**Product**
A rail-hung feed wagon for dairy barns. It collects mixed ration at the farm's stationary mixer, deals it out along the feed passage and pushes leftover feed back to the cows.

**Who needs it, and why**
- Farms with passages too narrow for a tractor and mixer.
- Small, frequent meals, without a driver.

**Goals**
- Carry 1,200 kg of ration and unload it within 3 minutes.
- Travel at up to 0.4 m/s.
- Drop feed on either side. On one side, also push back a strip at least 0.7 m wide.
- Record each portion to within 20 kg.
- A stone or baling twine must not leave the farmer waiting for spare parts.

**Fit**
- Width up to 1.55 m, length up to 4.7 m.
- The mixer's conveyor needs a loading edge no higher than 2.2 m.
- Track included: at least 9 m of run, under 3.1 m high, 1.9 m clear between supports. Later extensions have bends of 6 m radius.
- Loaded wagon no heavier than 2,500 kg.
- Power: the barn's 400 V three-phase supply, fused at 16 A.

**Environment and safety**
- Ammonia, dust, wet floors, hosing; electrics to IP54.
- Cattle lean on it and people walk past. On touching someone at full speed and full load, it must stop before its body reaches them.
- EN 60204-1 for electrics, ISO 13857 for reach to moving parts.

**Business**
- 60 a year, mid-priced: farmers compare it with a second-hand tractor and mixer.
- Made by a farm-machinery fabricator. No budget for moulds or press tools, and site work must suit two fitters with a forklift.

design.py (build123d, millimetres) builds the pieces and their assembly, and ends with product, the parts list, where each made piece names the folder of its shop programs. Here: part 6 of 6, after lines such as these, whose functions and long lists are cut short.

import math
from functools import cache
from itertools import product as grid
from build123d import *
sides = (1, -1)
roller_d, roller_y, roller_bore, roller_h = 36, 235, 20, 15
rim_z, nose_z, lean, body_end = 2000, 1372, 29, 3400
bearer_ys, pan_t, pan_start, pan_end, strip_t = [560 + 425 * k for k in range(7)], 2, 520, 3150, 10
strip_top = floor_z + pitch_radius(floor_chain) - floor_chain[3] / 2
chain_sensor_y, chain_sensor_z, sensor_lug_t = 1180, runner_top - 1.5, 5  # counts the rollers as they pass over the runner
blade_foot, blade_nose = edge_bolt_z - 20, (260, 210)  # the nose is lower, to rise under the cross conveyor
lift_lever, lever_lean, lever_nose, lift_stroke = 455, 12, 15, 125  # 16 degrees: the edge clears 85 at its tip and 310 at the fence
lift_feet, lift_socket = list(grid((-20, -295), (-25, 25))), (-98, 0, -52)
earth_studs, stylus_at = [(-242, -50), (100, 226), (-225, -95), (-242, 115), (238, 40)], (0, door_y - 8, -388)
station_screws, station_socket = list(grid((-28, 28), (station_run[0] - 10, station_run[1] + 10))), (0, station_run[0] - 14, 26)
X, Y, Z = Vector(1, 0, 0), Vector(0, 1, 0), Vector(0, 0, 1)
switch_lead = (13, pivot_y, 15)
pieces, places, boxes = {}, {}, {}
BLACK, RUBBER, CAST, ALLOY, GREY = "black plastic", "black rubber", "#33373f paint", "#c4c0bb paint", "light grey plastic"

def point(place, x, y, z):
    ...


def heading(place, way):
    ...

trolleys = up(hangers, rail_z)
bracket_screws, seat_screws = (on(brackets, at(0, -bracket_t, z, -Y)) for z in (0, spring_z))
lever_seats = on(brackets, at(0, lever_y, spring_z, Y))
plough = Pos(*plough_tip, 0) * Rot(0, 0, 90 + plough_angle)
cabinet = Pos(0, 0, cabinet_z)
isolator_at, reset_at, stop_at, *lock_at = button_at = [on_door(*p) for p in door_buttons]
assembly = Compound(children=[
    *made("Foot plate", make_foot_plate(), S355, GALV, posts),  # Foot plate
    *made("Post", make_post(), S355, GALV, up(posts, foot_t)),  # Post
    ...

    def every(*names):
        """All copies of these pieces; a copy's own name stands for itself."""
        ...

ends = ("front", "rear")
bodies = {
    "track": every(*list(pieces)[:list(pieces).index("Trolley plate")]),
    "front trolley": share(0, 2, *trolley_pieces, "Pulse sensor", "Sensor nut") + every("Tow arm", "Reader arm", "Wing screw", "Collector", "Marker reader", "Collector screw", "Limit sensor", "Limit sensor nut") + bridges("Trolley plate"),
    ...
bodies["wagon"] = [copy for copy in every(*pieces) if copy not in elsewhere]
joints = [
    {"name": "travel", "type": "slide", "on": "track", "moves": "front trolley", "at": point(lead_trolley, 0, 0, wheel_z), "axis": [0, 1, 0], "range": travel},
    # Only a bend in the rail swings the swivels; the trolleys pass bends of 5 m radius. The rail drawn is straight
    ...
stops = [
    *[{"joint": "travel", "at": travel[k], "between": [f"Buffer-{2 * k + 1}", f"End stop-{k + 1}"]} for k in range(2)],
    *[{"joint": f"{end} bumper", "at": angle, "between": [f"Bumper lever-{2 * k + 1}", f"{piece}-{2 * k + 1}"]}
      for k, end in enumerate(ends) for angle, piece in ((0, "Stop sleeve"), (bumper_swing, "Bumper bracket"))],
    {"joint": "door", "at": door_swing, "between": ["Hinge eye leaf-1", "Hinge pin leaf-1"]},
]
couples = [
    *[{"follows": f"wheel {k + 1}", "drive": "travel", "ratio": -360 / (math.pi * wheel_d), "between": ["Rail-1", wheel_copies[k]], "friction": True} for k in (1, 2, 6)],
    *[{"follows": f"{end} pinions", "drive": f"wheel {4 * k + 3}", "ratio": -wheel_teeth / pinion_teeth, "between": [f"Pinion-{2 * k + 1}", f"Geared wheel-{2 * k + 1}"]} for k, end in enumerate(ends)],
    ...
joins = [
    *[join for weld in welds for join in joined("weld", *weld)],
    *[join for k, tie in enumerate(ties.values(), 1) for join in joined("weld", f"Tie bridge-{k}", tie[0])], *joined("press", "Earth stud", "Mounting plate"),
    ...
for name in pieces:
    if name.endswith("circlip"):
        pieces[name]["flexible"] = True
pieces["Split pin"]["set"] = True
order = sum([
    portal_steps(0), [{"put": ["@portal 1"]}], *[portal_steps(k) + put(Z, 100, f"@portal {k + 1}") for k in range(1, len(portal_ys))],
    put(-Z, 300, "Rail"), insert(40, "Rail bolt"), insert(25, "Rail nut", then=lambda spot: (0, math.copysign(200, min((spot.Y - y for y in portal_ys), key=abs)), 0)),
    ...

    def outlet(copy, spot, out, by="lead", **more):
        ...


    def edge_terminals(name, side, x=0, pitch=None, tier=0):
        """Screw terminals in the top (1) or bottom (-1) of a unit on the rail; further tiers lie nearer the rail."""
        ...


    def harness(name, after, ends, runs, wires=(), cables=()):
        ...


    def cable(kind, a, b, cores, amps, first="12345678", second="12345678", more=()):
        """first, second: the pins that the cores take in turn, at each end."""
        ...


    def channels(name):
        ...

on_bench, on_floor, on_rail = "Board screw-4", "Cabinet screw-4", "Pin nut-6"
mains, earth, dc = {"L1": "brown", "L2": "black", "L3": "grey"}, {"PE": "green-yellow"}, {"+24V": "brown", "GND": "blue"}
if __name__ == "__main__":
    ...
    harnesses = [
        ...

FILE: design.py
        harness("Lower signals", on_floor, {"front input": edge_terminals("Safety relay", -1, -13, 4.5), "rear input": edge_terminals("Safety relay", -1, 13, 4.5), "station input": edge_terminals("Safety relay", -1, -8, 4.5, 2),
                                            **{name: edge_terminals("Controller", -1, -58, 4.5, tier) for tier, name in enumerate(("chain input", "speed input", "lift output"))},
                                            **{e: outlet(f"Bumper switch-{k}", switch_lead, Z) for k, e in enumerate(ends, 1)}, "chain": outlet("Pulse sensor-2", (0, 0, 66), Z), "speed": outlet("Speed sensor-1", (0, 0, 66), Z),
                                            "station": outlet("Rear station-1", station_socket, -Y, "M12 8"), "actuator": outlet("Lift actuator-1", lift_socket, X, "M12 5")},
                [["front input", 300, "Lower signal"], ["rear input", 300, "Lower signal"], ["station input", 300, "Lower signal"],
                 ["chain input", 310, [-172, -78, 1600], "Lower signal"], ["speed input", 310, [-172, -62, 1600], "Lower signal"], ["lift output", 310, [-172, -46, 1600], "Lower signal"],
                 {"via": ["Lower signal", 575, [-110, -70, 1250], [60, -45, 1245], "stops 1", 270, [400, -20, 1312], "stops 2", 356, "stops 3", 620, [470, -25, 715], [570, 10, 720], [575, 170, 835], "stops 4", 595, "stops 5", 325, [550, 985, 862], "stops 6"], "cover": "ties"},
                 ["stops 6", 434, "stops 7", 434, "stops 8", 434, "stops 9", 434, "stops 10", 420, [556, 3050, 850], "stops 11", 375, [552, 3370, 960], [535, 3440, 1060], "rear"],
                 ["stops 11", 495, [562, 3360, 980], [548, 3425, 1140], "station 1", 243, "station 2", 312, [25, 3425, 1215], "station"],
                 ["stops 3", 355, [445, -7, 778], [471, -8, 815], [472, -14, 925], "front bumper", 200, [470, -150, 1020], [498, -180, 1058], "front"], ["stops 6", 415, [530, 1235, 750], [562, 1215, 650], [495, chain_sensor_y, 590], "chain"],
                 ["stops 5", 270, [505, 975, 940], "speed 1", 385, [492, 950, 1250], "speed 2", 195, [520, 722, 1402], "speed"],
                 ["stops 7", 435, [535, 1660, 755], [575, 1620, 660], [580, 1530, 580], "lift", 315, [370, 1505, 568], "actuator"]],
                cables=[*[cable("4x0.34 cable", f"{e} input", e, dc | {f"{e.title()} OSSD 1": "black", f"{e.title()} OSSD 2": "white"}, 0.05) for e in ends],
                        *[cable("3x0.34 cable", f"{e} input", e, dc | {f"{e.title()} pulse": "black"}, 0.02) for e in ("chain", "speed")],
                        cable("8x0.25 cable", "station input", "station", dict(zip([*channels("Rear stop"), *channels("Rear reset")], ("white", "brown", "green", "yellow", "grey", "pink", "blue", "red"))), 0.05),
                        cable("5x0.5 cable", "lift output", "actuator", {"Plough feed": "brown", "Plough up": "white", "GND": "blue", "Plough down": "black", "Plough at end": "grey"}, 1.5)]),
    ]

    product = {
        "name": "Rail-hung feed wagon",
        "yearly": 60,
        "pieces": pieces,
        "bodies": bodies,
        "joins": joins,
        "joints": joints,
        "stops": stops,
        "loops": [{"between": ["track", "rear trolley"], "type": "slot", "at": point(trolleys[1], 0, s * roller_y, 0), "axis": [0, 0, 1], "along": [0, 1, 0]} for s in sides],
        "couples": couples,
        "followers": [{"joint": "plough", "between": ["Plough lever-1", "Lift pad screw-1"], "toward": -1}],
        "springs": [{"copy": f"Bumper spring-{k + 1}", "from": ["wagon", point(a, 0, 0, 0)], "to": [f"{ends[k // 2]} bumper", point(b, 0, 0, 0)]} for k, (a, b) in enumerate(zip(seat_screws, lever_seats))],
        "drives": [
            {"joint": "travel", "by": ["Travel gearmotor-1", "Travel hollow shaft-1"], "rated": 1340, "peak": 2400, "speed": 400, "brake": True},
            {"joint": "floor head", "by": ["Floor reducer-1", "Floor hollow shaft-1"], "rated": 900, "peak": 1000, "speed": 24},  # the current limit and the slip clutch; the motor could give 1070
            {"joint": "lower beater", "by": ["Beater gearmotor-1", "Beater hollow shaft-1"], "rated": 65, "peak": 100, "speed": 1200},
            {"joint": "drive drum", "by": ["Belt gearmotor-1", "Belt hollow shaft-1"], "rated": 25, "peak": 40, "speed": 1140},
            {"joint": "plough lift", "by": ["Lift actuator-1", "Lift rod-1"], "rated": 750, "peak": 900, "speed": 15, "brake": True},  # the plough's weight asks 400 N
        ],
        "tools": [{"on": "Floor pan-1", "at": [0, (pan_start + pan_end) / 2, (strip_top + rim_z) / 2], "payload_kg": 1200}],
        "carries": [{"on": ["Floor pan-1"], "newtons": 11800}],
        "order": order,
        "harnesses": harnesses,
        "cables": [{"d": 2, "finish": GREY, "through": [["door", point(stop_at, 12, -45, 3), [0, 0, -1]], *[["stylus", point(cabinet * Pos(*stylus_at), 0, 0, z), [0, 0, -1]] for z in (0, -29)]]}],
        # Lift the plough and run up to the group; lower it, start the belt, the beaters (teeth rising on the load), then the floor; feed to the left while ploughing; lift it, run clear and return.
        "show": [
            {"move": {"plough lift": lift_stroke}, "seconds": 0.6},
            {"move": {"travel": 1400}, "seconds": 1.2},
            {"move": {"plough lift": 0, "drive drum": -360, "lower beater": 360}, "seconds": 0.6, "steady": True},
            {"move": {"travel": -1300, "drive drum": -2880, "lower beater": 2880, "floor head": 80}, "seconds": 3.6, "steady": True},
            {"move": {"plough lift": lift_stroke, "drive drum": -3240}, "seconds": 0.6},
            {"move": {"travel": 0}, "seconds": 1.2},
        ],
        "stands": False,
        "mounted": every("Foot plate"),
        "spec": {"grams": 1630000, "volts": 400, "watts": 4700, "ip": 54,
                 "loads": [{"on": "Plough blade-1", "newtons": 1450, "way": heading(plough, -Y), "at": point(plough, 10, 0, blade_foot + 10)}]},
    }
